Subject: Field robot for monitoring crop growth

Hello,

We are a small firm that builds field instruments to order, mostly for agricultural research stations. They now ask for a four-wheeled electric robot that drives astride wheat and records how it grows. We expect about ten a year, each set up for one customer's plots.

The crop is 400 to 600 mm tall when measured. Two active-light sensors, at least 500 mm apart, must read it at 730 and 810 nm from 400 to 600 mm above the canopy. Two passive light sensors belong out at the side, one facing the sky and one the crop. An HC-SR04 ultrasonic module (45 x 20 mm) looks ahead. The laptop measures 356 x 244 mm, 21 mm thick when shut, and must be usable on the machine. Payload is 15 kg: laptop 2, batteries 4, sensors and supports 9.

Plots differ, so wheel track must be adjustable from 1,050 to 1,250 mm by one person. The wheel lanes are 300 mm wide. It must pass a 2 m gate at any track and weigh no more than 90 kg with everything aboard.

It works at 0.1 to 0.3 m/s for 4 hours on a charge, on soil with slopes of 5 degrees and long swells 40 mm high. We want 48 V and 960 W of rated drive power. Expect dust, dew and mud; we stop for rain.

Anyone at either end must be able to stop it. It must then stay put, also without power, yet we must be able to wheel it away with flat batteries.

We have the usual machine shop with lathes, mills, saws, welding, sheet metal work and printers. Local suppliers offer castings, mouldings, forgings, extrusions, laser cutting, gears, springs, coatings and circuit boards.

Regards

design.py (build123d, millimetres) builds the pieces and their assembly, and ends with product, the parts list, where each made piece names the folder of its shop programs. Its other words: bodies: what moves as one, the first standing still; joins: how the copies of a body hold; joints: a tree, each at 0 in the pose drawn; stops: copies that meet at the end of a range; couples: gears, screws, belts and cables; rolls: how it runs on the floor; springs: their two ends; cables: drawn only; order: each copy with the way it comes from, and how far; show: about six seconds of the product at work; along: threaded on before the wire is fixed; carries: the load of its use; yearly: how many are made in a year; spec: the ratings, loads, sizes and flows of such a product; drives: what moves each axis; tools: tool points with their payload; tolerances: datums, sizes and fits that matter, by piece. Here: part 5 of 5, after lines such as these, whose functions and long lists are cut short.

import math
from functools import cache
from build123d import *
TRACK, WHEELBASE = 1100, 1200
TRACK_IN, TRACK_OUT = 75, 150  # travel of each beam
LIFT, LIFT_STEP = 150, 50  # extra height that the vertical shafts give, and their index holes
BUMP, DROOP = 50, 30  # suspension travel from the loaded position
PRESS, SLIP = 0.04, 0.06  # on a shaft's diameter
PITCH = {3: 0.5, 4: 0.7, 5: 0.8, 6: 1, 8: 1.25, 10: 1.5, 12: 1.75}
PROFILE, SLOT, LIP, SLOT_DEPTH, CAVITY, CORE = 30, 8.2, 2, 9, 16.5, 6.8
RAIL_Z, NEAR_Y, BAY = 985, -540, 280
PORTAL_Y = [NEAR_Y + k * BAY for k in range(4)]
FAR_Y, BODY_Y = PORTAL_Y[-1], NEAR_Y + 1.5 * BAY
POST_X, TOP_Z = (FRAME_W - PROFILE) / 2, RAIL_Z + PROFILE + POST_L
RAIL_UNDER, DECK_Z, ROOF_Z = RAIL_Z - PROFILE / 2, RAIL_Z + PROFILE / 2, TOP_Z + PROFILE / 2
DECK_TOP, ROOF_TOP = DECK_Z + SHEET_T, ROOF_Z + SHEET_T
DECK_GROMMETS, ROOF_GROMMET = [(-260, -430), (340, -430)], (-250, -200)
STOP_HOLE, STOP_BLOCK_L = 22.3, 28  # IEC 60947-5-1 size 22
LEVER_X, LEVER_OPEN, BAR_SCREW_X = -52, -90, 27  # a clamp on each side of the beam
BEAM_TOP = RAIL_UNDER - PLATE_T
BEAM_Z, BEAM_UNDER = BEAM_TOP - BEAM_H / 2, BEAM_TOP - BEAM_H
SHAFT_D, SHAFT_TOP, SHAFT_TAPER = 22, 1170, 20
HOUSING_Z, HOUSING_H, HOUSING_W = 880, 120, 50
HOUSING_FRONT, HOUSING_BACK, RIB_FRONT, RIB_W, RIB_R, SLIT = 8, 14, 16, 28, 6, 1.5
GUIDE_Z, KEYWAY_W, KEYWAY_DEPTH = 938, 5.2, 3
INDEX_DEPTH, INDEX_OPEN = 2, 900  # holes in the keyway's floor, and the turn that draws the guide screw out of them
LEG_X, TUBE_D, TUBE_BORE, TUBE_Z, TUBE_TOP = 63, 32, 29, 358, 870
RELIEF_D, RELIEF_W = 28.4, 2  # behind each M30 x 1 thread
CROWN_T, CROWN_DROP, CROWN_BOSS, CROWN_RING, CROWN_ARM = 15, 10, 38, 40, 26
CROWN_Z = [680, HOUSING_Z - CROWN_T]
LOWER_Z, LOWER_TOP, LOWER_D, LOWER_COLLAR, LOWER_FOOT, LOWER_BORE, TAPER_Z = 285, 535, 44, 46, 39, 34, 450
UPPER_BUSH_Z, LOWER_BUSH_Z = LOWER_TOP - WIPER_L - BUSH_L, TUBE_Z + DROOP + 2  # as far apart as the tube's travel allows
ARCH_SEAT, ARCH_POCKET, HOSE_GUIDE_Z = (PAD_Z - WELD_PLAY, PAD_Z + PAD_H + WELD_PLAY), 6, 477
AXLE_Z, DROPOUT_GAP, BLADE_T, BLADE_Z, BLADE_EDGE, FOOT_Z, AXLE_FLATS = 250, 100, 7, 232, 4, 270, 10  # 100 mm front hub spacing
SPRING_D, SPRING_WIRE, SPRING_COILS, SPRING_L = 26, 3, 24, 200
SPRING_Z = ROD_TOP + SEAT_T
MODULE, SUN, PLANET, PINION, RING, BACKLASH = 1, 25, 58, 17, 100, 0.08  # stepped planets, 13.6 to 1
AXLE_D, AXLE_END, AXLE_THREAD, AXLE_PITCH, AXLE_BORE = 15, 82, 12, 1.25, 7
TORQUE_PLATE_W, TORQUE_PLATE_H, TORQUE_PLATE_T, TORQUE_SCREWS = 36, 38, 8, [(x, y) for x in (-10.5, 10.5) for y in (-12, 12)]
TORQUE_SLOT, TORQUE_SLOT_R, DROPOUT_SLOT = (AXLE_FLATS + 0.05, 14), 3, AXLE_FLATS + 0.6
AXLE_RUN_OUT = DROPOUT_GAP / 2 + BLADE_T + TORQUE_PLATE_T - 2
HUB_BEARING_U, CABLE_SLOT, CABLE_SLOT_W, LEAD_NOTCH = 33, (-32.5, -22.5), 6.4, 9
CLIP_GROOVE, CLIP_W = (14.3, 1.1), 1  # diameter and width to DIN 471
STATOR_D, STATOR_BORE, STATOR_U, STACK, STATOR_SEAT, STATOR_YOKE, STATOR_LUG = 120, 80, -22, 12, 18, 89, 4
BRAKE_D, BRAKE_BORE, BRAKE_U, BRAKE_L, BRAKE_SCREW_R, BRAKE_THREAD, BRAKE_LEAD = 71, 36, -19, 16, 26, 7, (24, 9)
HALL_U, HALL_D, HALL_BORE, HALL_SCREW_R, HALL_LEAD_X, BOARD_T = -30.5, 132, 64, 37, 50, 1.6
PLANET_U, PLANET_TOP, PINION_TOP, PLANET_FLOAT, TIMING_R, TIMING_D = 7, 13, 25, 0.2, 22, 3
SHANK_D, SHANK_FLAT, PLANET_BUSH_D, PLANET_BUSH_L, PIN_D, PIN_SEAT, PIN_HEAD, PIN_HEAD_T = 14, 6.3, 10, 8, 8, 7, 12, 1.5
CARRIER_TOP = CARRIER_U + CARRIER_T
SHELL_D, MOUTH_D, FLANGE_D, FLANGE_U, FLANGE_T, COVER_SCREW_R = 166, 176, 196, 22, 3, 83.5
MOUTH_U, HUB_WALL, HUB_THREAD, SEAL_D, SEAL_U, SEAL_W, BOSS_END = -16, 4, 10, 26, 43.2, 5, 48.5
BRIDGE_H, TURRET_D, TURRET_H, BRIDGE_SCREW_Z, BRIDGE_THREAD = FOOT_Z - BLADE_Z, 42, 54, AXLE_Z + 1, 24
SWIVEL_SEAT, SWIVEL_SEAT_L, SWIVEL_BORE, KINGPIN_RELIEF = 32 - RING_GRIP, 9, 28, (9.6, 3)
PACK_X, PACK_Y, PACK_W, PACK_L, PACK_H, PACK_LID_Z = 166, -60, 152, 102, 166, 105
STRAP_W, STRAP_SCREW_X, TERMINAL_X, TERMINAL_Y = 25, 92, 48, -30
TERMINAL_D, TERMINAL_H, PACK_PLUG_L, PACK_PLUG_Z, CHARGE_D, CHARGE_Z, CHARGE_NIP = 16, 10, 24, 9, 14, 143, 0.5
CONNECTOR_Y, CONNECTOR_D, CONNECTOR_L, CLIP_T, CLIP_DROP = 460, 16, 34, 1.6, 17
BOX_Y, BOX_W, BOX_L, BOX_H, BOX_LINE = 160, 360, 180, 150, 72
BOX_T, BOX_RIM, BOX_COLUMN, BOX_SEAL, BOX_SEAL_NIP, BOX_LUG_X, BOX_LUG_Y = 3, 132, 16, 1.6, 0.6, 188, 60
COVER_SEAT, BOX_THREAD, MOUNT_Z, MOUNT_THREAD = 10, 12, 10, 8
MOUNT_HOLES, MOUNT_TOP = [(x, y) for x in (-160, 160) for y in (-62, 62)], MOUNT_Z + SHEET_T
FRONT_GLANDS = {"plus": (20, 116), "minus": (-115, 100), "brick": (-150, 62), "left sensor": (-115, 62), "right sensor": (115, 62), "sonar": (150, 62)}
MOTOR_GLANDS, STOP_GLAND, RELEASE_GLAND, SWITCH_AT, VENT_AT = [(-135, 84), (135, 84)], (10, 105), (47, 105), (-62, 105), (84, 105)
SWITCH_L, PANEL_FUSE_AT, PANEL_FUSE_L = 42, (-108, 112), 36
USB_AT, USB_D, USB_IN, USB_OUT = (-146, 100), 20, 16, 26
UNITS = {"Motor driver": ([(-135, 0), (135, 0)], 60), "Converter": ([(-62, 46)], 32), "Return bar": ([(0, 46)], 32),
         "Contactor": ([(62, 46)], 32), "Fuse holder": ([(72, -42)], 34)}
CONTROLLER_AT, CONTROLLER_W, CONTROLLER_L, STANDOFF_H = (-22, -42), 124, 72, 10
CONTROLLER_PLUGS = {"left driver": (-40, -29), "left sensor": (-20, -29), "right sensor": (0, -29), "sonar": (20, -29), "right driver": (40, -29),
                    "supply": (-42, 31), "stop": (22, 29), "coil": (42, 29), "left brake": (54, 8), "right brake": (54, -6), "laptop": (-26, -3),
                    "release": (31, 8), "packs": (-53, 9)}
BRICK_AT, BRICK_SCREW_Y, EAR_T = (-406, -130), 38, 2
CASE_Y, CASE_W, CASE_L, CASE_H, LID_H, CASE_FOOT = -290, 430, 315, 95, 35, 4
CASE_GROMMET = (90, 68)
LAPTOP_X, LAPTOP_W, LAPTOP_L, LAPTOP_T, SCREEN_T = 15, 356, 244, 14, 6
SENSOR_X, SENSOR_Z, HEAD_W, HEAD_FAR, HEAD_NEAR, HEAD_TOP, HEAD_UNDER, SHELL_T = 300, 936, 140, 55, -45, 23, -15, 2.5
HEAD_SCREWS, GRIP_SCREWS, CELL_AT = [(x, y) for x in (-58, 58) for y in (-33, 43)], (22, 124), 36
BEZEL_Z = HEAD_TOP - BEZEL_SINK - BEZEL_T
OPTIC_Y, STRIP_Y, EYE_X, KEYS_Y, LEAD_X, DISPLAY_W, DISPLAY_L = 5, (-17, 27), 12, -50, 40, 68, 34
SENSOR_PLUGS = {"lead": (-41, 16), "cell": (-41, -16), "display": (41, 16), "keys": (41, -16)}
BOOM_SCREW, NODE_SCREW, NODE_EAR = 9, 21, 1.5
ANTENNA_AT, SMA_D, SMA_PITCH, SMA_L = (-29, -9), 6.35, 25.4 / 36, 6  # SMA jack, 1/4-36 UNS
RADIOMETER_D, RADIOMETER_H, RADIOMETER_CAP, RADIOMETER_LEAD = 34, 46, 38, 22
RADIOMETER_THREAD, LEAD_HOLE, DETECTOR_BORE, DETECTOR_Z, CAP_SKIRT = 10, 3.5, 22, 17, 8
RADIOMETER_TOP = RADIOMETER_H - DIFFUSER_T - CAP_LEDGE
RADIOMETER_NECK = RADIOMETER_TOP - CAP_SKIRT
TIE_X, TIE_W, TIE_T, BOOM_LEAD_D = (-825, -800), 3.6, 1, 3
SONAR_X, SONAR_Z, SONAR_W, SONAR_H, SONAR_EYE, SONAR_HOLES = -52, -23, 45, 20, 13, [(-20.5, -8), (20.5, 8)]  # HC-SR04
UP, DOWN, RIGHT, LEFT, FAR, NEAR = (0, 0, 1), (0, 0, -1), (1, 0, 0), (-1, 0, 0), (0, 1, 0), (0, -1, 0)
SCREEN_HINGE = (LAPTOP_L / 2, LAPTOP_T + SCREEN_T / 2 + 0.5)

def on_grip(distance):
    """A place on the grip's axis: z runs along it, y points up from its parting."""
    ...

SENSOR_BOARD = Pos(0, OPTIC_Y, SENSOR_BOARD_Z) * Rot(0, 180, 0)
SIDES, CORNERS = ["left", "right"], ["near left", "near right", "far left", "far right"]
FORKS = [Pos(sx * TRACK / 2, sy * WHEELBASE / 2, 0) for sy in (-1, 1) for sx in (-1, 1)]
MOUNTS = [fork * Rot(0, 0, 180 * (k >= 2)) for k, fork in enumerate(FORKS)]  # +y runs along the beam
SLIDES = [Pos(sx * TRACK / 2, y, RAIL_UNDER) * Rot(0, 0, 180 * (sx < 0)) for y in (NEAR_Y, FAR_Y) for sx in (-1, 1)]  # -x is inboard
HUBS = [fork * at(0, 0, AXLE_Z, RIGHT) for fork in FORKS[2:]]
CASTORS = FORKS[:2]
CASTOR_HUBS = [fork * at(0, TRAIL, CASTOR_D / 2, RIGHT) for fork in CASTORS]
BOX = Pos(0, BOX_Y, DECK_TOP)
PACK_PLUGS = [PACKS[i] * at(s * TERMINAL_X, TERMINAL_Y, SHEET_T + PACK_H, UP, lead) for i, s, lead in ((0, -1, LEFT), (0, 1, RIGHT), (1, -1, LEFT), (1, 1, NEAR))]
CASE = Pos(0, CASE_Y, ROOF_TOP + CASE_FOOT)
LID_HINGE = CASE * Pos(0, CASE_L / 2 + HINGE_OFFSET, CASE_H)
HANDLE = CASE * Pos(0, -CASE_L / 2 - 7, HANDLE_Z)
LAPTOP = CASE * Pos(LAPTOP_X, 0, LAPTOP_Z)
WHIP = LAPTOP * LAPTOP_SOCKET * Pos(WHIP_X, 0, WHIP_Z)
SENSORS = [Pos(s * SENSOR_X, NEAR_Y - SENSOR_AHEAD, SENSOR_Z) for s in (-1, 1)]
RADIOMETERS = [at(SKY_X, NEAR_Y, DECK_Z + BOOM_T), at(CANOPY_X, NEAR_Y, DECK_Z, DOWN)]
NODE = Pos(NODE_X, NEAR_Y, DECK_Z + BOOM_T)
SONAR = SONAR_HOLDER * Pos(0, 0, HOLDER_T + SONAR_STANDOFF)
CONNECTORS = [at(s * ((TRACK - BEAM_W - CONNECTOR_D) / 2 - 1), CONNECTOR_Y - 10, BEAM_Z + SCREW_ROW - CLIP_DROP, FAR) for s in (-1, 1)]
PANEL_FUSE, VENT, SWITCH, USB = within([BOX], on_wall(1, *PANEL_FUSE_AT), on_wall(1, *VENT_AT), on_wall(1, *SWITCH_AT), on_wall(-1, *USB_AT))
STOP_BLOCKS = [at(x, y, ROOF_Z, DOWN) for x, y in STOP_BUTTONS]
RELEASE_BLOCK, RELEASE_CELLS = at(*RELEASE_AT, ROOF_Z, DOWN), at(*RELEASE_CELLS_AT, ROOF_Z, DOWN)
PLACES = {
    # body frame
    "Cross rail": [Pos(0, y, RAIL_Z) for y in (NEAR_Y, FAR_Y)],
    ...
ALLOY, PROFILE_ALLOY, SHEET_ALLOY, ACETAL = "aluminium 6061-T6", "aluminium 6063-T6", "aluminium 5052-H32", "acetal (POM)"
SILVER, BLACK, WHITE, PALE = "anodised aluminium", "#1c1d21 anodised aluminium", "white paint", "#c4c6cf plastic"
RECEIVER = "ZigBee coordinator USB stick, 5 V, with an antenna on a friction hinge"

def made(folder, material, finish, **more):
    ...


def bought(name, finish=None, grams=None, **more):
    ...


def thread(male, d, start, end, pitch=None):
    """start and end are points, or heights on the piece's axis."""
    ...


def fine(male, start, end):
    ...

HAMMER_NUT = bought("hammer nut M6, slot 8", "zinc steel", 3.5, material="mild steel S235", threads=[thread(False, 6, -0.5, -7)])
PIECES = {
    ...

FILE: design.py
    "Base rivet": bought("RIVET 3x3"),
    "Lid rivet": bought("RIVET 3x3"),
    "Corner cap": bought("pressed case corner 24", "nickel", 9, material="steel DC01"),
    "Cap rivet": bought("RIVET 3x4"),
    "Latch": bought("case latch with key lock", "nickel", 22, material="zinc"),
    "Hasp": bought("case latch hasp", "nickel", 9, material="zinc"),
    "Base hinge leaf": bought("torque hinge 1.2 N m with a stop at 90 degrees", "nickel", 16, material="stainless steel 304"),
    "Lid hinge leaf": bought("torque hinge 1.2 N m with a stop at 90 degrees", "nickel", 12, material="stainless steel 304"),
    "Handle mount": bought("case drop handle 110", "chrome", 10, material="zinc"),
    "Handle bail": bought("case drop handle 110", "chrome", 28, material="stainless steel 304"),
    "Handle grip": bought("case drop handle 110", "#23252e plastic", 10, material="PP"),
    "Case foot": bought("case foot 22 x 4", "black plastic", 2, material="PA6-GF30"),
    "Case screw": bought("ISO7380 M6x16"),
    "Case nut": bought("ISO7040 M6"),
    "Foam pad": made("foam_pad", "foam", "#14161f foam"),
    "Foam nest": made("foam_nest", "foam", "#14161f foam"),
    "Lid foam": made("lid_foam", "foam", "#14161f foam"),
    "Laptop": bought("laptop computer 15.6 inch, 19 V, with torque hinges", "#24262b plastic", 1500, material="PC-ABS"),
    "Laptop screen": bought("laptop computer 15.6 inch, 19 V, with torque hinges", "#1b1c20 plastic", 500, material="PC-ABS"),
    "Radio receiver": bought(RECEIVER, "black plastic", 14, material="ABS"),
    "Receiver antenna": bought(RECEIVER, "white plastic", 5, material="ASA"),
    "Sensor top": made("sensor_top", "PA12", "white paint"),
    "Sensor bottom": made("sensor_bottom", "PA12", "black paint"),
    "Shell screw": bought("TAPPING 2.9x9.5"),
    "Sensor board": made("sensor_board", "FR4", "black plastic"),
    "Board screw": bought("TAPPING 2.9x9.5"),
    "Bezel": made("bezel", "acrylic", "#9aa58e plastic"),
    "Display": bought("LCD module 128 x 64, I2C, 3.3 V", "#0f2a2a plastic", 22, material="glass"),
    "Keypad": bought("sealed keypad with four keys", "black plastic", 3, material="PC"),
    "Strain relief": bought("strain relief grommet 3.5 x 6 x 4.5", "black rubber", 0.5, material="rubber EPDM"),
    "Shell seal": bought("closed-cell silicone sponge cord 2 x 2, 720 long", "black foam", 1, material="foam"),
    "Breather": bought("self-adhesive membrane vent 10 on a polyester backing, IP67", "white plastic", 0.05, material="PET"),
    "Sensor insert": bought("INSERT M4x6"),
    "Sensor cell": bought("lithium cell 18650, 3.7 V, with protection, 10k thermistor and three-core lead", "blue plastic", 48, material="PET"),
    "Cover glass": bought("cover glass 64 x 10 x 1.5", "clear", 2.4, material="glass"),
    "Strip lens": bought("cylindrical lens 54 x 10, f 9", "clear", 4, material="glass"),
    "Round lens": bought("receiving lens 6, f 3", "clear", 0.2, material="glass"),
    "Well gasket": made("well_gasket", "foam", "black foam"),
    "Eye gasket": made("eye_gasket", "foam", "black foam"),
    "Red edge filter": bought("band-pass filter glass 730 nm, 8 x 1.5", "clear", 0.2, material="glass"),
    "Infrared filter": bought("band-pass filter glass 810 nm, 8 x 1.5", "clear", 0.2, material="glass"),
    "Sensor cradle": made("sensor_cradle", SHEET_ALLOY, SILVER),
    "Cradle nut": HAMMER_NUT,
    "Cradle screw": bought("ISO7380 M6x10"),
    "Sensor screw": bought("ISO7380 M4x8"),
    "Boom": made("boom", ALLOY, BLACK),
    "Boom nut": HAMMER_NUT,
    "Boom screw": bought("ISO10642 M6x12"),
    "Node screw": bought("ISO7380 M4x6"),
    "Radio node": bought("ZigBee sensor node with its own cell", "black plastic", 15, material="ASA",
                         threads=[thread(True, SMA_D, (*ANTENNA_AT, NODE_EAR), (*ANTENNA_AT, NODE_EAR + SMA_L), SMA_PITCH)]),
    "Antenna": bought("2.4 GHz stub antenna, SMA", "white plastic", 4, material="ASA", threads=[thread(False, SMA_D, 0, SMA_L, SMA_PITCH)]),
    "Radiometer body": made("radiometer_body", ALLOY, BLACK, threads=[fine(True, RADIOMETER_NECK + RELIEF_W, RADIOMETER_TOP)]),
    "Radiometer detector": bought("two-band photodiode detector 730 and 810 nm", "black plastic", 9, material="PC"),
    "Diffuser": bought("cosine diffuser window 34 x 3, opal", "white plastic", 3.2, material="acrylic"),
    "Cap seal": bought("ORING 24x2.5", "black rubber", material="rubber EPDM"),
    "Cable tie": bought("cable tie 3.6 x 100, UV-stabilised", "white plastic", 0.4, material="PA6", flexible=True),
    "Radiometer cap": made("radiometer_cap", ALLOY, BLACK, threads=[fine(False, 0, -CAP_SKIRT)]),
    "Radiometer screw": bought("ISO7380 M5x12"),
    "Sonar holder": made("sonar_holder", "PA12", "#b9bcc0 plastic"),
    "Holder washer": bought("ISO7089 M4"),
    "Holder screw": bought("ISO7380 M4x10"),
    "Ultrasonic module": bought("ultrasonic distance sensor HC-SR04, 5 V, conformally coated", "#3c6ea8 plastic", 9, material="FR4"),
    "Sonar screw": bought("TAPPING 2.2x6.5"),
}


def share(index, of, *pieces):
    """The copies of these pieces that belong to one of several like assemblies."""
    return [f"{piece}-{index * len(PLACES[piece]) // of + k + 1}" for piece in pieces for k in range(len(PLACES[piece]) // of)]


def every(*pieces):
    return share(0, 1, *pieces)


def place_of(copy):
    piece, _, number = copy.rpartition("-")
    return PLACES[piece][int(number) - 1]


def spot(frame, x=0, y=0, z=0):
    return [round(v, 3) for v in (frame * Pos(x, y, z)).position]


def way(frame, x=0, y=0, z=1):
    return [round(v, 5) for v in (frame * Pos(x, y, z)).position - frame.position]


def paired(first, second, how):
    """Joins each copy of second to its copy of first."""
    firsts, seconds = every(first), every(second)
    return [[copy, firsts[k * len(firsts) // len(seconds)], how] for k, copy in enumerate(seconds)]


BEAMS, SPRINGS = every("Left beam", "Right beam"), every("Near spring", "Far spring")
bodies, joints, stops, couples = {"body": []}, [], [], []


def joint(name, kind, on, members, place, axis, **more):
    bodies[name] = members
    joints.append({"name": name, "type": kind, "on": on, "moves": name, "at": place, "axis": list(axis), **more})


# ---------------------------------------------------------------- axes
for i, side in enumerate(SIDES):
    track, ends = f"{side} track", (i, i + 2)
    members = [BEAMS[i]] + [copy for k in ends for copy in share(
        k, 4, "Beam plug", "Track plate", "Plate nut", "Plate screw", "Cheek nut", "Cheek screw", "Slide key", "Slide bar", "Bar screw", "Stiffener", "Beam screw", "Toe nut",
        "Toe screw", "Stand seat", "Stand nut", "Stand screw", "Shaft housing", "Housing screw")] + share(i, 2, "Connector clip", "Clip nut", "Clip screw", "Motor socket", "Motor plug")
    members += every("Sonar holder", "Holder washer", "Holder screw", "Ultrasonic module", "Sonar screw") * i
    # With levers and bar screws slackened the beam is pushed at its middle; the bar screws are no joints
    joint(track, "slide", "body", members, spot(SLIDES[i]), way(SLIDES[i], 1, 0, 0), range=[-TRACK_IN, TRACK_OUT],
          holds_by=[f"Track plate-{i + 1}", "Cross rail-1"], after={f"{CORNERS[k]} lever": LEVER_OPEN for k in ends})
    stops += [{"joint": track, "at": end, "between": [f"Track plate-{i + 1}", screw]} for end, screw in zip((-TRACK_IN, TRACK_OUT), share(i, 4, "Stop screw"))]

for i, corner in enumerate(CORNERS):
    n, track, lift, suspension = i + 1, f"{SIDES[i % 2]} track", f"{corner} lift", f"{corner} suspension"
    # The lever's handle can be lifted and reset, so it unscrews further than this quarter turn
    joint(f"{corner} lever", "screw", track, [f"Clamp lever-{n}"], spot(SLIDES[i], LEVER_X), UP, pitch=PITCH[6], range=[LEVER_OPEN, 0])
    # The lift is set on a jack, with the beam on a stand. The guide screw bears the leg in an index hole until it is turned back into the keyway.
    joint(f"{corner} index", "screw", track, [f"Guide screw-{n}"], spot(MOUNTS[i], 0, -RIB_FRONT, GUIDE_Z), way(MOUNTS[i], 0, -1, 0), pitch=PITCH[5], range=[0, INDEX_OPEN])
    # The two screws across the housing's slit then clamp the shaft; they and the preload screw are no joints
    joint(lift, "slide", track, [SPRINGS[i]] + share(
        i, 4, "Vertical shaft", "Steerer", "Crown key", "Crown", "Pinch screw", "Upper tube", "Stop ring", "Top cap", "Preload screw", "Plunger", "Rod guide",
        "Damper rod"), spot(FORKS[i], z=GUIDE_Z), DOWN, range=[0, LIFT], holds_by=[f"Shaft housing-{n}", f"Vertical shaft-{n}"], after={f"{corner} index": INDEX_OPEN})
    members = share(i, 4, "Lower leg", "Dropout", "Arch", "Brake stud", "Hose guide", "Lower bush", "Upper bush", "Wiper seal", "Spring rod", "Spring seat",
                    "Bump stop", "Rebound stop", "Damper body", "Foot screw")
    if i < 2:
        members += share(i, 2, "Castor bridge", "Bridge washer", "Bridge screw", "Swivel bearing outer")
    else:
        members += share(i - 2, 2, "Axle", "Stator carrier", "Stator", "Winding", "Hall board", "Hall board screw", "Rotor bearing inner", "Axle sleeve", "Key",
                         "Brake", "Brake screw", "Carrier key", "Planet carrier", "Planet pin", "Circlip", "Shim pack", "Hub bearing inner", "Cable bush",
                         "Lead grommet", "Axle washer", "Torque plate", "Torque screw", "Axle nut")
    joint(suspension, "slide", lift, members, spot(FORKS[i], z=UPPER_BUSH_Z), UP, range=[-DROOP, BUMP])
    stops += [{"joint": lift, "at": 0, "between": [f"Crown-{2 * n}", f"Shaft housing-{n}"]},
              {"joint": lift, "at": LIFT, "between": [f"Vertical shaft-{n}", f"Guide screw-{n}"]},
              {"joint": suspension, "at": -DROOP, "between": [f"Rebound stop-{n}", f"Rod guide-{n}"]},
              {"joint": suspension, "at": BUMP, "between": [f"Bump stop-{n}", f"Rod guide-{n}"]}]

for i, side in enumerate(SIDES):
    n, wheel, fork = i + 1, f"{side} wheel", f"far {side} suspension"
    joint(wheel, "hinge", fork, share(i, 2, "Hub shell", "Hub cover", "Hub screw", "Hub bearing outer", "Lip seal", "Ring gear", "Ring bush", "Ring screw",
                                      "Rim", "Spoke", "Nipple", "Rim strip", "Valve", "Tyre"), spot(HUBS[i]), RIGHT)
    joint(f"{side} rotor", "hinge", fork, share(i, 2, "Magnet ring", "Rotor bell", "Rotor hub", "Rotor screw", "Rotor bearing outer", "Sun gear", "Brake disc"),
          spot(HUBS[i]), RIGHT)
    for k, pinion in enumerate(share(i, 2, "Planet pinion")):
        planet = f"{side} planet {k + 1}"
        joint(planet, "hinge", fork, share(3 * i + k, 6, "Planet gear", "Planet pinion", "Planet bush"), spot(place_of(pinion), z=PLANET_TOP), RIGHT)
        couples.append({"follows": planet, "drive": wheel, "ratio": RING / PINION, "between": [pinion, f"Ring gear-{n}"]})
    couples.append({"follows": f"{side} rotor", "drive": f"{side} planet 1", "ratio": -PLANET / SUN, "between": [f"Sun gear-{n}", f"Planet gear-{3 * i + 1}"]})
    joint(f"{side} swivel", "hinge", f"near {side} suspension", share(
        i, 2, "Kingpin", "Kingpin spacer", "Kingpin washer", "Kingpin nut", "Swivel bearing inner", "Yoke head", "Yoke cheek", "Castor spacer",
        "Castor bearing inner", "Castor bolt", "Castor nut"), spot(CASTORS[i], z=AXLE_Z), UP)
    joint(f"{side} castor wheel", "hinge", f"{side} swivel", share(i, 2, "Castor hub", "Castor tyre", "Castor tube", "Castor bearing outer"), spot(CASTOR_HUBS[i]), RIGHT)

joint("screen", "hinge", "body", ["Laptop screen-1"], spot(LAPTOP, 0, *SCREEN_HINGE), RIGHT, range=[0, 90], holds_by=["Laptop-1", "Laptop screen-1"])
joint("antenna", "hinge", "body", ["Receiver antenna-1"], spot(WHIP), RIGHT, range=[0, 90], holds_by=["Radio receiver-1", "Receiver antenna-1"])
joint("lid", "hinge", "body", every("Case lid", "Lid corner", "Lid rivet", "Hasp", "Lid hinge leaf", "Lid foam") + share(1, 2, "Long edging", "Short edging", "Corner cap", "Cap rivet"),
      spot(LID_HINGE), RIGHT, range=[0, 90], after={"screen": 90, "antenna": 90}, holds_by=["Base hinge leaf-1", "Lid hinge leaf-1"])
joint("handle", "hinge", "body", every("Handle bail", "Handle grip"), spot(HANDLE), LEFT, slack=True)
stops += [{"joint": "lid", "at": 0, "between": ["Lid hinge leaf-1", "Base hinge leaf-1"]}, {"joint": "lid", "at": 90, "between": ["Long edging-3", "Long edging-1"]}]

# ---------------------------------------------------------------- joins
# Medium thread locker goes on every screw in metal that has no locking nut, on the top caps, which it seals, and on the spoke nipples;
# axle nuts are drawn to 30 N m. The locker is no join here
joins = [
    *[[cover, rail, "snap"] for cover, rail in zip(every("Rail cover"), ("Cross rail-1", "Top rail-1", "Cross rail-2", "Top rail-2"))],
    *[[cap, every("Cross rail", "Top rail")[k // 2], "press"] for k, cap in enumerate(every("End cap"))],
    *paired("Post", "Post cover", "snap"), *paired("Deck", "Deck clinch nut", "press"), *paired("Deck", "Deck grommet", "snap"),
    ["Grommet-1", "Roof-1", "snap"], ["Grommet-2", "Case base-1", "snap"],
    # beams; a rivet nut is upset behind the wall
    *[[copy, BEAMS[k % 2], how] for piece, how in (("Beam plug", "weld"), ("Plate nut", "stake"), ("Cheek nut", "stake"), ("Toe nut", "stake"), ("Stand nut", "stake"))
      for k in range(4) for copy in share(k, 4, piece)],
    *[[nut, beam, "stake"] for nut, beam in zip(every("Clip nut"), BEAMS)],
    # forks; the lowers are TIG welded on two mandrels and a dummy axle
    *paired("Vertical shaft", "Crown", "press"),
    *[[tube, crown, "clamp"] for i in range(4) for tube in share(i, 4, "Upper tube") for crown in share(i, 4, "Crown")],
    *paired("Upper tube", "Stop ring", "press"), *paired("Lower leg", "Dropout", "weld"), *paired("Arch", "Lower leg", "weld"),
    *[join for piece in ("Lower bush", "Upper bush", "Wiper seal") for join in paired("Lower leg", piece, "press")],
    *paired("Spring rod", "Bump stop", "press"), *paired("Spring rod", "Rebound stop", "press"),
    *[[guide, f"Lower leg-{2 * k + 1}", "glue"] for k, guide in enumerate(every("Hose guide"))],
    *[join for first, second in (
        ("Axle", "Stator carrier"), ("Axle", "Cable bush"), ("Axle", "Lead grommet"), ("Rotor hub", "Sun gear"), ("Rotor hub", "Rotor bearing outer"),
        ("Axle", "Rotor bearing inner"), ("Axle", "Hub bearing inner"), ("Planet carrier", "Planet pin"), ("Planet pinion", "Planet gear"),
        ("Planet pinion", "Planet bush"), ("Castor bridge", "Swivel bearing outer"), ("Kingpin", "Swivel bearing inner"), ("Castor hub", "Castor bearing outer"),
        ("Castor hub", "Castor tyre"), ("Castor hub", "Castor tube"), ("Ring gear", "Ring bush"), ("Rim", "Rim strip"), ("Rim", "Tyre"),
        ("Mounting plate", "Box clinch nut"), ("Mounting plate", "Standoff"), ("Battery lid", "Pack plug"), ("Battery lid", "Charge cap"))
      for join in paired(first, second, "press")],
    *paired("Stator carrier", "Stator", "glue"), *paired("Rotor bell", "Magnet ring", "glue"),  # heat would loosen a press fit of steel in aluminium
    *[[f"{piece}-{2 * i + k + 1}", f"{end}-{i + 1}", "press"] for piece in ("Hub bearing outer", "Lip seal") for i in range(2)
      for k, end in enumerate(("Hub cover", "Hub shell"))],
    *paired("Yoke head", "Yoke cheek", "weld"), *paired("Rim", "Valve", "snap"),
    # case and sensors; glass, diffusers, bezel and keypad are bedded in silicone, and a radiometer's detector is potted with its lead
    *[[strip, wall, "glue"] for k, wall in enumerate(every("Case base", "Case lid")) for strip in share(k, 2, "Long edging", "Short edging")],
    *[[upper, lower, "glue"] for lower, upper in zip(every("Case base", "Foam pad"), every("Foam pad", "Foam nest"))],
    *paired("Battery strap", "Strap pad", "glue"), *paired("Connector clip", "Motor socket", "clamp"),
    ["Lid foam-1", "Case lid-1", "glue"], ["Laptop-1", "Foam pad-3", "rests"], ["Radio receiver-1", "Laptop-1", "press"],
    *[join for piece in ("Bezel", "Keypad") for join in paired("Sensor top", piece, "glue")], *paired("Bezel", "Display", "glue"),
    *[join for piece in ("Cover glass", "Strip lens", "Round lens", "Red edge filter", "Infrared filter", "Well gasket", "Eye gasket", "Breather")
      for join in paired("Sensor bottom", piece, "glue")],
    *paired("Sensor top", "Sensor insert", "press"), *paired("Sensor bottom", "Shell seal", "press"),
    *paired("Radiometer body", "Radiometer detector", "glue"), *paired("Radiometer cap", "Diffuser", "glue"), *paired("Boom", "Cable tie", "tie"),
]


# ---------------------------------------------------------------- order of assembly
def put(names, direction=None, travel=0, **more):
    step = {"put": [names] if isinstance(names, str) else names, **more}
    return {**step, "from": list(direction), "travel": travel} if direction else step


def along(names, travel):
    """Each copy comes in along its own z axis, from -z if travel is negative; copies that come the same way share a step."""
    ways = {}
    for name in names:
        ways.setdefault(tuple(way(place_of(name), z=math.copysign(1, travel))), []).append(name)
    return [put(same, direction, abs(travel)) for direction, same in ways.items()]


def singly(names, travel):
    return [step for name in names for step in along([name], travel)]


def hammer_nuts(names):
    return [put(name, way(place_of(name)), 12, turn={"at": spot(place_of(name)), "axis": way(place_of(name)), "angle": 90}) for name in names]


def group(name, *steps):
    return {"group": name, "steps": list(steps)}


def bearing(name, number):
    return [f"{name} bearing {ring}-{number}" for ring in ("inner", "outer")]


def frame_steps():
    steps = [group(f"post {k + 1}", put(f"Post-{k + 1}"), *along(share(k, 8, "Post screw"), 25)) for k in range(8)]
    for i, side in enumerate(SIDES):
        steps.append(group(f"{side} side", put(f"Stringer-{2 * i + 1}"), put(f"@post {4 * i + 3}", NEAR, 620), put(f"@post {4 * i + 2}", NEAR, 340),
                           put(f"Stringer-{2 * i + 2}", NEAR, 620), *along(share(i, 2, "Stringer screw"), 25)))
    steps += [put("Cross rail-1"), put("@left side", LEFT, 320), put("@right side", RIGHT, 320), put("Cross rail-2", RIGHT, 1280),
              put(every("Top rail"), RIGHT, 1020), put("@post 1", LEFT, 320), put("@post 4", LEFT, 320), put("@post 5", RIGHT, 320), put("@post 8", RIGHT, 320),
              put(share(0, 2, "Bearer"), DOWN, 40), put(share(1, 2, "Bearer"), UP, 40), *hammer_nuts(every("Bracket nut", "Deck nut", "Roof nut"))]
    steps += [put(copy, Vector(way(place_of(copy), 1, 0, 1)).normalized(), 45) for copy in every("Corner bracket")]
    return steps + [*singly(every("Bracket screw"), 45),
                    group("deck", put("Deck-1"), *along(every("Deck clinch nut", "Deck grommet"), 10)), put("@deck", path=[[0, 0, 40], [0, -900, 0]]),
                    *along(every("Deck screw"), 15)]


def electrics_steps():
    """The control box is built, wired and tried on the bench."""
    steps = [group("panel", put("Mounting plate-1"), *along(every("Box clinch nut"), 10), *along(every("Standoff"), -15), *along(every("Controller board"), 20),
                   *along(every("Controller screw"), 10), *[put(copy, UP, 42) for copy in every(*UNITS)], *singly(every("Unit screw"), 14)),
             group("box", put("Control box-1"), put("@panel", UP, BOX_RIM), *along(every("Mounting screw"), 14), *along(every("Cable gland"), 12),
                   *along(every("Gland nut"), 12), *singly(every("Panel fuse", "Fuse nut"), 40), *singly(every("Vent", "Vent nut"), 14),
                   *singly(every("USB socket", "USB nut", "Main switch knob", "Main switch block"), 18),
                   put(every("Box cover", "Box seal"), UP, 20), *along(every("Cover screw"), 30)),
             put("@box", path=[[0, 0, 5], [0, 260, 0]]), *along(every("Box washer"), 10), *along(every("Box screw"), 14),
             put(every("Battery tray", "Laptop converter"), UP, 50)]
    steps += [put(share(i, 2, "Battery", "Battery lid"), UP, 40) for i in range(2)]
    for i, side in enumerate(SIDES):
        steps += [group(f"{side} strap", put(f"Battery strap-{i + 1}"), put(f"Strap pad-{i + 1}", DOWN, 20)), put(f"@{side} strap", path=[[0, 0, 25], [0, -120, 0]])]
    return steps + along(every("Strap screw", "Converter screw"), 14) + along(every("Pack plug", "Charge cap"), 14)


def case_steps():
    def fittings(k, corners):
        angles = [put(copy, Vector(way(place_of(copy), -1, -1, 0)).normalized(), 30) for copy in every(corners)]
        caps = [put(copy, Vector(way(place_of(copy), -1, -1, -1)).normalized(), 45) for copy in share(k, 2, "Corner cap")]
        return [*along(share(k, 2, "Long edging", "Short edging"), 12), *angles, *caps, *along(share(k, 2, "Cap rivet"), 8)]

    return [group("lid", put("Case lid-1"), *fittings(1, "Lid corner"), *along(every("Hasp"), 12), *along(share(0, 2, "Lid rivet"), 8)),
            group("case", put("Case base-1"), *fittings(0, "Base corner"), *along(["Grommet-2"] + every("Latch"), 12),
                  put(every("Handle mount", "Handle bail", "Handle grip"), NEAR, 20),
                  *[put(share(k, 2, "Base hinge leaf", "Lid hinge leaf"), FAR, 20) for k in range(2)], *along(every("Base rivet"), 8),
                  put("@lid", UP, 30), *along(share(1, 2, "Lid rivet"), 8), *along(every("Lid foam"), 40)),
            group("roof", put("Roof-1"), *along(["Grommet-1"], 10), *singly(every("Stop button", "Stop contact block"), 20),
                  *singly(every("Release button", "Release contact block", "Release battery", "Release screw", "Release nut"), 30)),
            put("@roof", UP, 40), *along(every("Roof screw"), 14),
            put(every("Case foot"), UP, 10), put("@case", UP, 20),
            *singly(every("Case screw", "Case nut"), 60), *[put(copy, UP, 100) for copy in every("Foam pad", "Foam nest")],
            group("computer", put(every("Laptop", "Laptop screen")), put(every("Radio receiver", "Receiver antenna"), LEFT, 15)), put("@computer", UP, 40)]


def beam_steps(i):
    own = lambda *pieces: share(i, 4, *pieces) + share(i + 2, 4, *pieces)
    steps = [group(f"{SIDES[i]} tube", put(BEAMS[i]), *along(own("Beam plug"), 15)), put(f"@{SIDES[i]} tube"),
             *along(own("Plate nut", "Cheek nut", "Toe nut", "Stand nut") + [f"Clip nut-{i + 1}"], 15),
             *along(own("Stand seat"), 20), *along(own("Stand screw"), 30),
             put(own("Track plate"), UP, 70), *along(own("Plate screw"), 25), *along(own("Cheek screw"), 25), *along(own("Slide key"), 10),
             *along(own("Slide bar"), 10), *along(own("Bar screw"), 20), *along(own("Clamp lever"), -20)]
    steps += [*along([f"Connector clip-{i + 1}"], 10), put(share(i, 2, "Motor socket", "Motor plug"), NEAR, 45),
              *along([f"Clip screw-{i + 1}"], 25)]
    if i:
        steps += [*along(["Sonar holder-1"], 10), *singly(every("Holder washer", "Holder screw"), 25), *along(["Ultrasonic module-1"], 20), *along(every("Sonar screw"), 20)]
    for piece, screws, travel in (("Stiffener", ("Beam screw", "Toe screw"), 70), ("Shaft housing", ("Housing screw",), 20)):
        steps += [put(copy, way(place_of(copy), 0, -1, 0), travel) for copy in own(piece)] + along(own(*screws), 40)
    outward = way(SLIDES[i], 1, 0, 0)
    return [group(f"{SIDES[i]} beam", *steps), *hammer_nuts(own("Stop nut")[::2]), *along(own("Stop screw")[::2], 12), put(f"@{SIDES[i]} beam", outward, 290),
            *hammer_nuts(own("Stop nut")[1::2]), *along(own("Stop screw")[1::2], 12)]


def motor_steps(i):
    """Core and cover are pressed home with a sleeve on each bearing's inner ring. The lip seals go in afterwards, over a thimble that covers the axle's threads."""
    own, n, side = lambda *pieces: share(i, 2, *pieces), i + 1, SIDES[i]
    planets, bushes = range(3 * i + 1, 3 * i + 4), every("Planet bush")
    steps = [step for k in planets for step in (
        group(f"planet {k}", put(f"Planet pinion-{k}"), put(f"Planet gear-{k}", LEFT, 10), put(bushes[2 * k - 2], LEFT, 10), put(bushes[2 * k - 1], RIGHT, 10)),
        group(f"pinned planet {k}", put(f"Planet pin-{k}"), put(f"@planet {k}", RIGHT, 28)))]
    steps += [
        group(f"{side} carrier", put(own("Planet carrier")), *[put(f"@pinned planet {k}", LEFT, 20) for k in planets]),
        group(f"{side} stator", put(own("Stator carrier")), put(own("Stator", "Winding"), RIGHT, 30), put(own("Brake", "Brake disc"), RIGHT, 20),
              *along(own("Brake screw"), 16), put(own("Hall board"), LEFT, 10), *along(own("Hall board screw"), 10)),
        group(f"{side} rotor", put(own("Rotor hub")), *[put(bearing("Rotor", 2 * i + k), LEFT, 15) for k in (2, 1)], put(own("Rotor bell"), RIGHT, 50),
              *along(own("Rotor screw"), 10), put(own("Sun gear"), RIGHT, 15), put(own("Magnet ring"), LEFT, 30)),
        group(f"{side} core", put(own("Axle")), *along(own("Cable bush", "Lead grommet"), 14), *along(own("Key"), 8), put(f"@{side} stator", RIGHT, 118),
              put(f"@{side} rotor", RIGHT, 113), put(own("Axle sleeve"), RIGHT, 88), *along(own("Carrier key"), 8),
              put(f"@{side} carrier", RIGHT, 80), put(own("Circlip"), RIGHT, 53), put(own("Shim pack"), RIGHT, 53)),
        group(f"{side} cover", put(own("Hub cover")), put(bearing("Hub", 2 * n - 1), RIGHT, 15)),
        group(f"{side} ring", put(own("Ring gear")), *along(own("Ring bush"), -10)),
        group(f"{side} wheel", put(own("Hub shell")), put(bearing("Hub", 2 * n), LEFT, 80), put(f"@{side} ring", LEFT, 62),
              *along(own("Ring screw"), 25), *along(own("Spoke"), -8), put(own("Rim"), RIGHT, 80), *along(own("Nipple"), 20),
              put(own("Rim strip"), RIGHT, 60), *along(own("Valve"), -42), put(own("Tyre"), RIGHT, 70), put(f"@{side} core", LEFT, 123),
              put(f"@{side} cover", LEFT, 58), *along(own("Hub screw"), 15), *along(own("Lip seal"), 45), *along(own("Axle washer"), 36))]
    return steps


def castor_steps(i):
    own, n, side = lambda *pieces: share(i, 2, *pieces), i + 1, SIDES[i]
    spacers, nuts = own("Castor spacer"), own("Kingpin nut")
    return [group(f"{side} castor wheel", put(own("Castor hub")), put(bearing("Castor", 2 * n - 1), LEFT, 15), put(spacers[1], RIGHT, 30),
                  put(bearing("Castor", 2 * n), RIGHT, 15), put(own("Castor tube"), RIGHT, 45), put(own("Castor tyre"), RIGHT, 52),
                  put(spacers[0], LEFT, 15), put(spacers[2], RIGHT, 15)),
            group(f"{side} yoke", put(own("Yoke head")), put(own("Yoke cheek"), DOWN, 10)),
            group(f"{side} castor", put(own("Castor bridge")), put(bearing("Swivel", 2 * n - 1), DOWN, 12), put(own("Kingpin spacer"), UP, 50),
                  put(bearing("Swivel", 2 * n), UP, 12),
                  put(own("Kingpin"), DOWN, 80), put(own("Kingpin washer"), UP, 22), put(nuts[1], UP, 20), put(f"@{side} yoke", DOWN, 25), put(nuts[0], DOWN, 20),
                  put(f"@{side} castor wheel", DOWN, 120), *along(own("Castor bolt"), 90), *along(own("Castor nut"), 22))]


def fork_steps(i):
    own, corner, side = lambda *pieces: share(i, 4, *pieces), CORNERS[i], SIDES[i % 2]
    crowns, caps = own("Crown"), own("Top cap")
    steps = [
        group(f"{corner} lowers", put(own("Arch")), put(own("Lower leg"), NEAR, 30), put(own("Dropout"), DOWN, 35), put(own("Lower bush"), UP, 150),
              put(own("Upper bush"), UP, 30), put(own("Wiper seal"), UP, 12), *along(own("Brake stud"), 15), put(own("Hose guide"), NEAR, 15)),
        group(f"{corner} rod", put(own("Spring rod")), put(own("Spring seat"), UP, 22), put(own("Rebound stop"), DOWN, 140), put(own("Rod guide"), DOWN, 90),
              put(own("Bump stop"), DOWN, 25)),
        group(f"{corner} fork", put(own("Vertical shaft")), *along(own("Crown key"), 8), put(crowns[0], DOWN, 20), put(own("Steerer"), UP, 480),
              put(own("Upper tube"), UP, 345), put(own("Stop ring"), UP, 110), put(crowns[1], UP, 320), *along(own("Pinch screw"), 20),
              put(f"@{corner} rod", DOWN, 90), put(SPRINGS[i], UP, 455), put(own("Plunger"), UP, 265), put(own("Damper body", "Damper rod"), DOWN, 525),
              put(caps, UP, 20), put(own("Preload screw"), UP, 28), put(f"@{corner} lowers", DOWN, 255), *along(own("Foot screw"), 75)),
        put(f"@{corner} fork", DOWN, 300), *along(own("Guide screw"), 12)]
    if i < 2:
        return steps + castor_steps(i) + [put(f"@{side} castor", DOWN, 80), *along(share(i, 2, "Bridge washer"), 10), *along(share(i, 2, "Bridge screw"), 35)]
    return steps + motor_steps(i - 2) + [put(f"@{side} wheel", DOWN, 275), *along(share(i - 2, 2, "Torque plate"), 33),
                                         *along(share(i - 2, 2, "Torque screw"), 28), *along(share(i - 2, 2, "Axle nut"), 25)]


def sensor_steps():
    steps = hammer_nuts(every("Cradle nut", "Boom nut"))
    for i, side in enumerate(SIDES):
        own = lambda *pieces: share(i, 2, *pieces)
        steps += [group(f"{side} optics", put(own("Sensor bottom")), put(own("Cover glass", "Red edge filter", "Infrared filter"), DOWN, 5),
                        put(own("Strip lens", "Round lens", "Strain relief"), UP, 14), put(own("Well gasket", "Eye gasket", "Shell seal"), UP, 5), put(own("Breather"), UP, 20),
                        put(own("Sensor cell"), way(on_grip(0), 0, 1, 0), 25)),
                  group(f"{side} sensor", put(own("Sensor top")), *along(own("Sensor insert"), 10), put(own("Bezel"), UP, 5), put(own("Display", "Keypad"), DOWN, 30),
                        put(own("Sensor board"), DOWN, 20), *along(own("Board screw"), 12), put(f"@{side} optics", DOWN, 40), *along(own("Shell screw"), 25),
                        put(own("Sensor cradle"), UP, 30), *along(own("Sensor screw"), 12)),
                  put(f"@{side} sensor", DOWN, 40), *along(own("Cradle screw"), 14)]
    return steps + [put("Boom-1", UP, 10), *along(every("Boom screw"), 15), put("Radio node-1", UP, 10), *along(every("Node screw", "Antenna"), 15),
                    *along(every("Radiometer body"), 10),
                    *along(every("Radiometer screw"), 15), *along(every("Radiometer detector"), 30), *along(every("Cap seal"), 5), *along(every("Radiometer cap"), 18),
                    *along(every("Diffuser"), 5), put(every("Cable tie"), in_place="tied")]


order = [*frame_steps(), *electrics_steps(), *case_steps(), *beam_steps(0), *beam_steps(1), *[step for i in range(4) for step in fork_steps(i)], *sensor_steps(),
         *singly(every("Rail cover", "Post cover", "End cap"), 12)]


# ---------------------------------------------------------------- cables
def via(frame, x, y, z, direction, body="body"):
    return [body, spot(frame, x, y, z), way(frame, *Vector(direction).normalized())]


def cable(d, colour, *points):
    return {"d": d, "finish": f"{colour} rubber", "through": list(points)}


def jumper(d, colour, start, end, top):
    """A wire in the control box that arches from one terminal to another."""
    across = (end[0] - start[0], end[1] - start[1], 0)
    return cable(d, colour, via(BOX, *start, UP), via(BOX, (start[0] + end[0]) / 2, (start[1] + end[1]) / 2, MOUNT_Z + top, across), via(BOX, *end, DOWN))


def terminal(unit, x, y, z, number=0):
    place = UNITS[unit][0][number]
    return place[0] + x, place[1] + y, MOUNT_TOP + z


def plug(name):
    return CONTROLLER_AT[0] + CONTROLLER_PLUGS[name][0], CONTROLLER_AT[1] + CONTROLLER_PLUGS[name][1], MOUNT_Z + STANDOFF_H + BOARD_T


def out_of_box(start, gland):
    """From a terminal up, across and out through a gland in the near wall."""
    x, z = FRONT_GLANDS[gland]
    return [via(BOX, *start, UP), via(BOX, (start[0] + x) / 2, min(max(start[1], -45) + 14, 8), z, (x - start[0], 0, 0)),
            via(BOX, x, 12 - BOX_L / 2, z, NEAR), via(BOX, x, -24 - BOX_L / 2, z, NEAR)]


def up_to_laptop(offset):
    """Through the roof and the case's wall to the laptop's side."""
    (x, y), (along_wall, z) = ROOF_GROMMET, CASE_GROMMET
    return [via(WORLD, x, y + offset, ROOF_Z - 12, UP), via(WORLD, x, y + offset, ROOF_Z + 35, UP), via(CASE, -CASE_W / 2 - 4, along_wall + offset, z, RIGHT),
            via(CASE, LAPTOP_X - LAPTOP_W / 2, along_wall + offset, z, RIGHT)]


def over_deck(i, offset):
    """Round the battery, along the deck and down through its grommet."""
    s, (x, y) = (-1, 1)[i], DECK_GROMMETS[i]
    return [via(WORLD, s * 215, 18, DECK_TOP + 30, (s, 0, -0.4)), via(WORLD, s * 280 + offset, -50, DECK_TOP + 3, NEAR),
            via(WORLD, x + offset, y + 130, DECK_TOP + 3, NEAR), via(WORLD, x + offset, y + 35, DECK_TOP + 22, NEAR), via(WORLD, x + offset, y, DECK_TOP + 5, DOWN), via(WORLD, x + offset, y, DECK_Z - 8, DOWN)]


def motor_cables(i):
    s, fork, hub = (-1, 1)[i], FORKS[i + 2], HUBS[i]
    beam, upper, lower = f"{SIDES[i]} track", f"far {SIDES[i]} lift", f"far {SIDES[i]} suspension"
    (x, z), front, slot = MOTOR_GLANDS[i], -LOWER_D / 2 - 5, sum(CABLE_SLOT) / 2
    return [
        cable(6, "black", via(BOX, *terminal("Motor driver", 0, 42, 42, i), UP), via(BOX, x, BOX_L / 2 - 14, z, FAR), via(BOX, x, BOX_L / 2 + 25, z, FAR),
              via(WORLD, s * 165, FAR_Y + 30, DECK_Z + 25, (s, 0, -1)), via(WORLD, s * 240, FAR_Y + 22, RAIL_Z, (s, 0, 0)),
              via(WORLD, s * (TRACK / 2 + 20), FAR_Y + 22, RAIL_Z, (s, 0, 0)),  # a loop for the track
              via(fork, 0, -58, BEAM_TOP + 22, (-s, 0, -0.3), beam), via(CONNECTORS[i], 0, 0, CONNECTOR_L, DOWN, beam)),
        cable(6, "black", via(CONNECTORS[i], 0, 0, -CONNECTOR_L, DOWN, beam), via(fork, -s * 30, -240, BEAM_Z - 60, DOWN, beam),  # a loop for the lift
              via(fork, -LEG_X, front - 10, TUBE_TOP - 45, DOWN, upper), via(fork, -LEG_X, front - 10, CROWN_Z[0] + 25, (0, -0.6, -1), upper),  # a bow for the suspension
              via(fork, -LEG_X, front, HOSE_GUIDE_Z + 10, DOWN, lower), via(fork, -LEG_X, front, HOSE_GUIDE_Z - 30, DOWN, lower),
              via(fork, -AXLE_END - 30, front + 12, AXLE_Z + 40, (-0.15, 0.25, -1), lower), via(hub, 0, 0, -AXLE_END - 5, UP, lower),
              via(hub, 0, 0, CABLE_SLOT[0] - 2, UP, lower)),
        *[cable(2, colour, via(hub, x, y, CABLE_SLOT[0] - 2, UP, lower), via(hub, x + 7, y, slot + u, RIGHT, lower), via(hub, STATOR_YOKE / 2 - 0.5, 2 * y, slot + 2.5, RIGHT, lower))
          for colour, x, y, u in (("yellow", -1.5, 0, 2.8), ("green", 0, -1.1, 0.9), ("blue", 0, 1.1, 0.9))],
        cable(1.5, "white", via(hub, 1.8, -0.9, CABLE_SLOT[0] - 2, UP, lower), via(hub, 8, -0.9, slot - 1.8, RIGHT, lower), via(hub, 12, -0.9, slot - 1.8, RIGHT, lower),
              via(hub, HALL_BORE / 2, 0, HALL_U - 0.9, RIGHT, lower), via(hub, HALL_LEAD_X, 0, HALL_U - 0.8, RIGHT, lower)),  # bonded to the board
        cable(1.5, "red", via(hub, 1.8, 0.9, CABLE_SLOT[0] - 2, UP, lower), via(hub, 8, 0.9, slot - 1.8, RIGHT, lower), via(hub, 12, 0.9, slot - 1.8, RIGHT, lower),
              via(hub, *BRAKE_LEAD, STATOR_U - 1, UP, lower), via(hub, *BRAKE_LEAD, BRAKE_U, UP, lower)),
        jumper(2, "red", plug(f"{SIDES[i]} brake"), terminal("Motor driver", -s * 20, 42, 42, i), 72)]  # to the motor cable's two brake cores


def sensor_cables(i):
    sensor, on_board = SENSORS[i], lambda name, direction: via(SENSORS[i] * SENSOR_BOARD, *SENSOR_PLUGS[name], BOARD_T, direction)
    grip = sensor * on_grip(0)
    return [
        cable(3.5, "black", *out_of_box(plug(f"{SIDES[i]} sensor"), f"{SIDES[i]} sensor"), *over_deck(i, -2.2), via(sensor, LEAD_X, HEAD_FAR + 8, 0, NEAR),
              via(sensor, LEAD_X, HEAD_FAR - 8, 0, NEAR), on_board("lead", (0, -1, -0.4))),
        cable(1.5, "red", via(grip, 6, 3, CELL_AT, DOWN), via(grip, 8, 3, GRIP_SCREWS[0], DOWN), via(sensor, 8, -50, 0, FAR), via(sensor, 30, -32, -3, (1, 0.5, 0)), on_board("cell", (0, 1, -0.6))),
        cable(1, "grey", via(sensor, -DISPLAY_W / 2, 20, BEZEL_Z - 5.5, LEFT), via(sensor, -57, 21, 5, DOWN), on_board("display", (-1, 0, -0.6))),
        cable(1, "grey", via(sensor, 0, KEYS_Y, HEAD_TOP - SHELL_T - 3, DOWN), via(sensor, -12, -38, 2, (-1, 0.3, -0.2)), via(sensor, -37, -30, 2, (-0.6, 1, 0)),
              on_board("keys", (0, 1, -0.5)))]


def pack_lead(number, direction):
    """Where a lead leaves (1) or enters (-1) a pack's plug."""
    return via(PACK_PLUGS[number], PACK_PLUG_L, 0, PACK_PLUG_Z, (direction, 0, 0))


WORLD = Pos()
FUSE_IN, FUSE_OUT = (terminal("Fuse holder", 0, y, 28) for y in (-18, 18))
CONTACT_IN, CONTACT_OUT = (terminal("Contactor", x, 0, 62) for x in (11, -11))
SWITCH_IN, SWITCH_OUT, SWITCH_TAP = ((SWITCH_AT[0] + x, BOX_L / 2 - BOX_T - SWITCH_L, SWITCH_AT[1] + z) for x, z in ((10, 14), (10, -6), (-10, -6)))
RETURNS = [terminal("Return bar", 0, y, 22) for y in (-18, -9, 0, 9, 18)]
# Supply rails
#   48 V 20 A: two packs in series, each with its own 30 A fuse and touch-proof plugs > 30 A fuse > main switch > contactor > both drivers;
#   return over the bus bar; 6 mm2 and 2.5 mm2 wire. The drivers limit each motor to 10 A.
#   Charging: in place, with the main switch off; each pack takes its own isolated 29.4 V charger at the capped socket in its lid.
#   48 V 3 A, taken behind the main switch: 5 A panel fuse > the 12 V converter and the laptop's 19 V 4.7 A converter; 0.75 mm2 wire.
#   12 V 2 A: converter > controller board J1, which feeds the coils and makes 5 V 0.6 A for both crop sensors and the ultrasonic module.
#   12 V 1 A, for wheeling it without power: release battery with its 2 A fuse > release button > both brakes, for about 2.5 hours.
# Loads and inputs
#   Hub motors and their Hall boards: a driver each, by the 6 mm cable (three phases of 1 mm2, five Hall and two brake cores) and its connector on the beam.
#   Drivers' speed (16-bit PWM), direction, brake and pulse lines: J2 and J3.
#   Stop loop: J5 > both stop buttons in series > the contactor's coil (J4, switched by Q2) and both holding brakes (J9 and J10, 0.5 A each, switched by Q3).
#   A stop button, a blown fuse, a pack's cut-out or a reset of the controller so cuts the drives and lets the springs apply the brakes.
#   Brake release: J11. Both poles of the brakes pass the button's resting contacts; while it is held they lie on the release battery alone,
#   whatever the packs, fuses, stops and controller do. Let go, it brakes again.
#   Pack voltage: J12, from the converter's input. The laptop warns at 44 V, and the robot parks at 42 V, before a pack cuts out.
#   Crop sensors (5 V, serial): J6 and J7. Ultrasonic module: J8.
#   Radiometers: the radio node, which has its own cell and reports to the receiver in the laptop's USB socket.
#   Supply, pack voltage, stop loop and brake release each have a plug that fits no other socket of the board.
#   Laptop: a USB lead to the socket in the box's wall, and a short one from there to the module.
cables = [
    cable(6, "orange", pack_lead(1, 1), via(WORLD, 0, PACK_Y + TERMINAL_Y, DECK_TOP + PACK_H, RIGHT), pack_lead(2, -1)),
    cable(6, "black", pack_lead(3, 1), via(WORLD, 170, -150, 1135, (-1, 0, -1)), via(WORLD, 80, -125, 1045, (-1, 0.2, -0.8)),
          via(WORLD, 0, -85, 1012, (-1, 0.6, 0)), via(WORLD, -42, -40, 1065, (0, 0.4, 1)), via(WORLD, -8, -2, 1110, (1, 0.9, 0.4)),
          via(BOX, FRONT_GLANDS["plus"][0], -24 - BOX_L / 2, FRONT_GLANDS["plus"][1], FAR), via(BOX, FRONT_GLANDS["plus"][0], 10 - BOX_L / 2, FRONT_GLANDS["plus"][1], FAR),
          via(BOX, 50, -50, 100, (1, 0, -1.2)), via(BOX, *FUSE_IN, DOWN)),
    cable(6, "black", *out_of_box(RETURNS[0], "minus"), via(WORLD, -165, 12, 1110, (-1, 0, 0.2)), via(WORLD, -280, -45, 1155, (0, -1, 0.5)),
          pack_lead(0, -1)),
    cable(6, "red", via(BOX, *FUSE_OUT, UP), via(BOX, 10, -8, 128, LEFT), via(BOX, *SWITCH_IN, FAR)),
    cable(6, "red", via(BOX, *SWITCH_OUT, NEAR), via(BOX, 5, 12, 112, RIGHT), via(BOX, *CONTACT_IN, DOWN)),
    *[jumper(4, "red", CONTACT_OUT, terminal("Motor driver", 18, -42, 42, i), 100) for i in range(2)],
    *[jumper(4, "black", RETURNS[i + 1], terminal("Motor driver", 6, -42, 42, i), 88) for i in range(2)],
    cable(2, "red", via(BOX, *SWITCH_TAP, NEAR), via(PANEL_FUSE, 0, 0, -PANEL_FUSE_L, UP)),
    cable(2, "red", via(BOX, PANEL_FUSE_AT[0], BOX_L / 2 - 24, PANEL_FUSE_AT[1] - 5, DOWN), via(BOX, -78, 76, 62, (1, 0, -0.3)),
          via(BOX, *terminal("Converter", 12, 20, 24), DOWN)),
    jumper(2, "black", RETURNS[4], terminal("Converter", -12, 20, 24), 55),
    jumper(3, "grey", terminal("Converter", 0, -20, 24), plug("supply"), 45),
    *[jumper(3, "grey", plug(f"{side} driver"), terminal("Motor driver", -16, -42, 42, i), 72) for i, side in enumerate(SIDES)],
    jumper(2.5, "grey", plug("coil"), terminal("Contactor", 0, -14, 52), 75),
    cable(4, "yellow", via(BOX, *plug("stop"), UP), via(BOX, STOP_GLAND[0], BOX_L / 2 - 14, STOP_GLAND[1], FAR), via(BOX, STOP_GLAND[0], BOX_L / 2 + 24, STOP_GLAND[1], FAR),
          via(WORLD, 90, FAR_Y - 8, 1160, (1, 0, 0.7)), via(STOP_BLOCKS[1], -7, 0, STOP_BLOCK_L, DOWN)),
    cable(4, "yellow", via(STOP_BLOCKS[1], 7, 0, STOP_BLOCK_L, UP), via(WORLD, 197, 200, TOP_Z - 32, NEAR), via(WORLD, 190, PORTAL_Y[2], TOP_Z - 19, NEAR),
          via(WORLD, 40, PORTAL_Y[1], TOP_Z - 19, (-1, -1, 0)), via(WORLD, -235, -465, TOP_Z - 32, (-1, -0.7, 0)), via(STOP_BLOCKS[0], 0, 0, STOP_BLOCK_L, DOWN)),
    jumper(2.5, "grey", terminal("Converter", 20, 20, 24), plug("packs"), 62),
    cable(5, "black", via(BOX, *plug("release"), UP), via(BOX, 24, 30, 92, (0.3, 1, 0.3)), via(BOX, RELEASE_GLAND[0], BOX_L / 2 - 14, RELEASE_GLAND[1], FAR),
          via(BOX, RELEASE_GLAND[0], BOX_L / 2 + 24, RELEASE_GLAND[1], FAR), via(WORLD, 120, FAR_Y + 22, 1110, RIGHT), via(WORLD, 255, FAR_Y - 10, 1047, (1, -0.2, 0)),
          via(WORLD, 355, FAR_Y - 40, 1150, (0.45, -0.2, 1)), via(RELEASE_BLOCK, 0, -7, STOP_BLOCK_L, DOWN)),
    cable(3, "red", via(RELEASE_CELLS, 35, -20, 12, RIGHT), via(RELEASE_BLOCK, -8, 32, STOP_BLOCK_L + 12, (0.3, -1, 0.2)), via(RELEASE_BLOCK, 0, 9, STOP_BLOCK_L, DOWN)),
    cable(4, "black", via(BOX, *plug("laptop"), UP), via(BOX, -95, -32, USB_AT[1] + 14, LEFT), via(USB, 0, 0, -USB_IN, UP)),
    cable(4, "black", via(USB, 0, 0, USB_OUT, UP), via(WORLD, -185, 12, 1150, (-0.7, 0, 1)), via(WORLD, -235, -70, 1212, (-0.2, -1, 0.1)), *up_to_laptop(2.3)),
    cable(4, "black", *out_of_box(terminal("Converter", 0, 20, 24), "brick"), via(WORLD, -230, 24, 1045, (-1, 0, -0.2)), via(WORLD, -300, -60, 1025, NEAR),
          via(WORLD, BRICK_AT[0] + 50, BRICK_AT[1] + 12, DECK_TOP + 20, LEFT)),
    cable(4, "black", via(WORLD, BRICK_AT[0] + 50, BRICK_AT[1] - 12, DECK_TOP + 20, RIGHT), via(WORLD, -255, -150, 1035, (1, -0.1, 0.4)),
          via(WORLD, -215, -165, 1130, UP), *up_to_laptop(-2.3)),
    cable(3, "black", *out_of_box(plug("sonar"), "sonar"), *over_deck(1, 2.2), via(WORLD, 385, -360, 945, (1, 0.6, 0)), via(WORLD, 470, -370, 925, (1, -0.8, -0.3)),
          via(SLIDES[1], -35, 60, -72, NEAR, "right track"), via(SLIDES[1], -35, -12, -74, NEAR, "right track"),
          via(SONAR, 0, -SONAR_H / 2 - 6, -1.25, FAR, "right track")),
    *motor_cables(0), *motor_cables(1), *sensor_cables(0), *sensor_cables(1),
    *[cable(BOOM_LEAD_D, "black", via(radiometer, 0, 10.8, RADIOMETER_LEAD, FAR), via(radiometer, 0, 19, RADIOMETER_LEAD, FAR),
            *[via(tie, 0, s * (PROFILE + BOOM_LEAD_D) / 2, 0, RIGHT) for tie in PLACES["Cable tie"]],
            via(NODE, -20, s * 27, 4, RIGHT), via(NODE, -4, s * 14, 6, (0, -s, 0))) for radiometer, s in zip(RADIOMETERS, (1, -1))],
]

levers, indexes, legs = ([f"{corner} {part}" for corner in CORNERS for part in parts] for parts in (["lever"], ["index"], ["lift", "suspension"]))

show = [
    {"move": dict.fromkeys(levers, LEVER_OPEN), "seconds": 0.3},
    {"move": {**{f"{side} track": 120 for side in SIDES}, **dict.fromkeys(indexes, INDEX_OPEN)}, "seconds": 0.9},
    {"move": {**dict.fromkeys(levers, 0), **dict.fromkeys(legs, BUMP)}, "seconds": 0.6},
    {"move": dict.fromkeys(legs, 0), "seconds": 0.5},
    {"move": dict.fromkeys(indexes, 0), "seconds": 0.3},
    {"move": {"roll": 300, "near left suspension": 40}, "seconds": 1, "steady": True},
    {"move": {"roll": 600, "near left suspension": 0, "near right suspension": 40, "left swivel": 20, "right swivel": 20}, "seconds": 1, "steady": True},
    {"move": {"roll": 900, "near right suspension": 0, "far left suspension": 40, "left swivel": -20, "right swivel": -20}, "seconds": 1, "steady": True},
    {"move": {"roll": 1200, "far left suspension": 0, "far right suspension": 40, "left swivel": 0, "right swivel": 0}, "seconds": 1, "steady": True},
    {"move": {"roll": 1350, "far right suspension": 0}, "seconds": 0.5},
]


def held_close(*features, seat=None, places=()):
    """Round features with their fits, and faces whose distance from the seat is held to so much either way."""
    fits = [{"at": list(point), "size": size, "ra": 0.8} for point, size in features]
    return {"general": "ISO 2768-mK", **({"datums": [list(seat)]} if seat else {}), "features": fits + [{"at": list(point), "place": band} for point, band in places]}


# The hub's three lengths leave its shim pack within 0.3 of the nominal thickness; the axle's flats enter the torque plates without fitting.
TOLERANCES = {
    "Hub shell": held_close(((0, 0, HUB_BEARING_U + 5), "JS7"), seat=(0, COVER_SCREW_R, -HUB_BEARING_U), places=[((0, SEAL_D / 2 + 1, HUB_BEARING_U + 9), 0.1)]),
    "Hub cover": held_close(((0, 0, -HUB_BEARING_U - 5), "JS7"), seat=(0, COVER_SCREW_R, -HUB_BEARING_U), places=[((0, SEAL_D / 2 + 1, -HUB_BEARING_U - 9), 0.1)]),
    "Axle": held_close(*[((0, AXLE_D / 2, u), "js6") for u in (-HUB_BEARING_U - 5, HUB_BEARING_U + 5)], seat=(0, AXLE_D / 2 + 1, -HUB_BEARING_U),
                       places=[((0, CLIP_GROOVE[0] / 2 + 0.2, CARRIER_TOP), 0.1),
                               *[((s * AXLE_FLATS / 2, 0, end * (AXLE_RUN_OUT - 2)), 0.02) for s in (-1, 1) for end in (-1, 1)]]),
    "Planet gear": held_close(((-SHANK_D / 2, 0, PLANET_U + 3), "H7"), places=[((SHANK_FLAT, 0, PLANET_U + 3), 0.01)]),
    "Planet pinion": held_close(((-SHANK_D / 2, 0, PLANET_U + 3), "js6"), places=[((SHANK_FLAT + PRESS / 2, 0, PLANET_U + 3), 0.01)]),
    "Torque plate": held_close(seat=(-TORQUE_SLOT[0] / 2, 0, TORQUE_PLATE_T / 2), places=[((TORQUE_SLOT[0] / 2, 0, TORQUE_PLATE_T / 2), 0.02)]),
    "Shaft housing": held_close(((0, 0, HOUSING_H / 4), "H7")),
    "Crown": held_close(((0, SHAFT_D / 2, CROWN_T / 2), "H7")),
    "Castor bridge": held_close(*[((0, 0, z), "JS7") for z in (SWIVEL_SEAT_L / 2, TURRET_H - SWIVEL_SEAT_L / 2)]),
}

product = {
    "name": "Wheeled crop growth monitoring field robot",
    "yearly": 10,
    "pieces": PIECES,
    "bodies": bodies,
    "joins": joins,
    "joints": joints,
    "stops": stops,
    "couples": couples,
    "springs": [{"copy": SPRINGS[i], "from": [f"{corner} suspension", spot(FORKS[i], -LEG_X, 0, SPRING_Z)],
                 "to": [f"{corner} lift", spot(FORKS[i], -LEG_X, 0, SPRING_Z + SPRING_L)]} for i, corner in enumerate(CORNERS)],
    "rolls": {"along": list(NEAR), "wheels": [[f"{side} {wheel}", f"{tyre}-{i + 1}"] for wheel, tyre in (("wheel", "Tyre"), ("castor wheel", "Castor tyre"))
                                              for i, side in enumerate(SIDES)]},
    # 0.4 N m per ampere at the rotor, 8 A rated and 10 A peak, through 58:25 and 100:17 at 92 %. The drivers hold 69 degrees a second, 0.3 m/s, at most;
    # the Hall sensors give them 819 steps a turn of the wheel, one every 1.9 mm. Each brake holds 44 N m at its wheel.
    "drives": [{"joint": f"{side} wheel", "by": [f"Stator-{i + 1}", f"Magnet ring-{i + 1}"], "rated": 40, "peak": 50, "speed": 69, "brake": True}
               for i, side in enumerate(SIDES)],
    "tools": [{"on": "Deck-1", "at": [0, PORTAL_Y[1], DECK_TOP], "payload_kg": 15}],
    "cables": cables,
    "order": order,
    "show": show,
    "carries": [{"on": ["Deck-1"], "newtons": 90}],  # the payload besides laptop and batteries
    "tolerances": TOLERANCES,
    "spec": {"grams": 70000, "volts": 48, "watts": 960, "run_hours": 4, "use": "outdoor"},
}
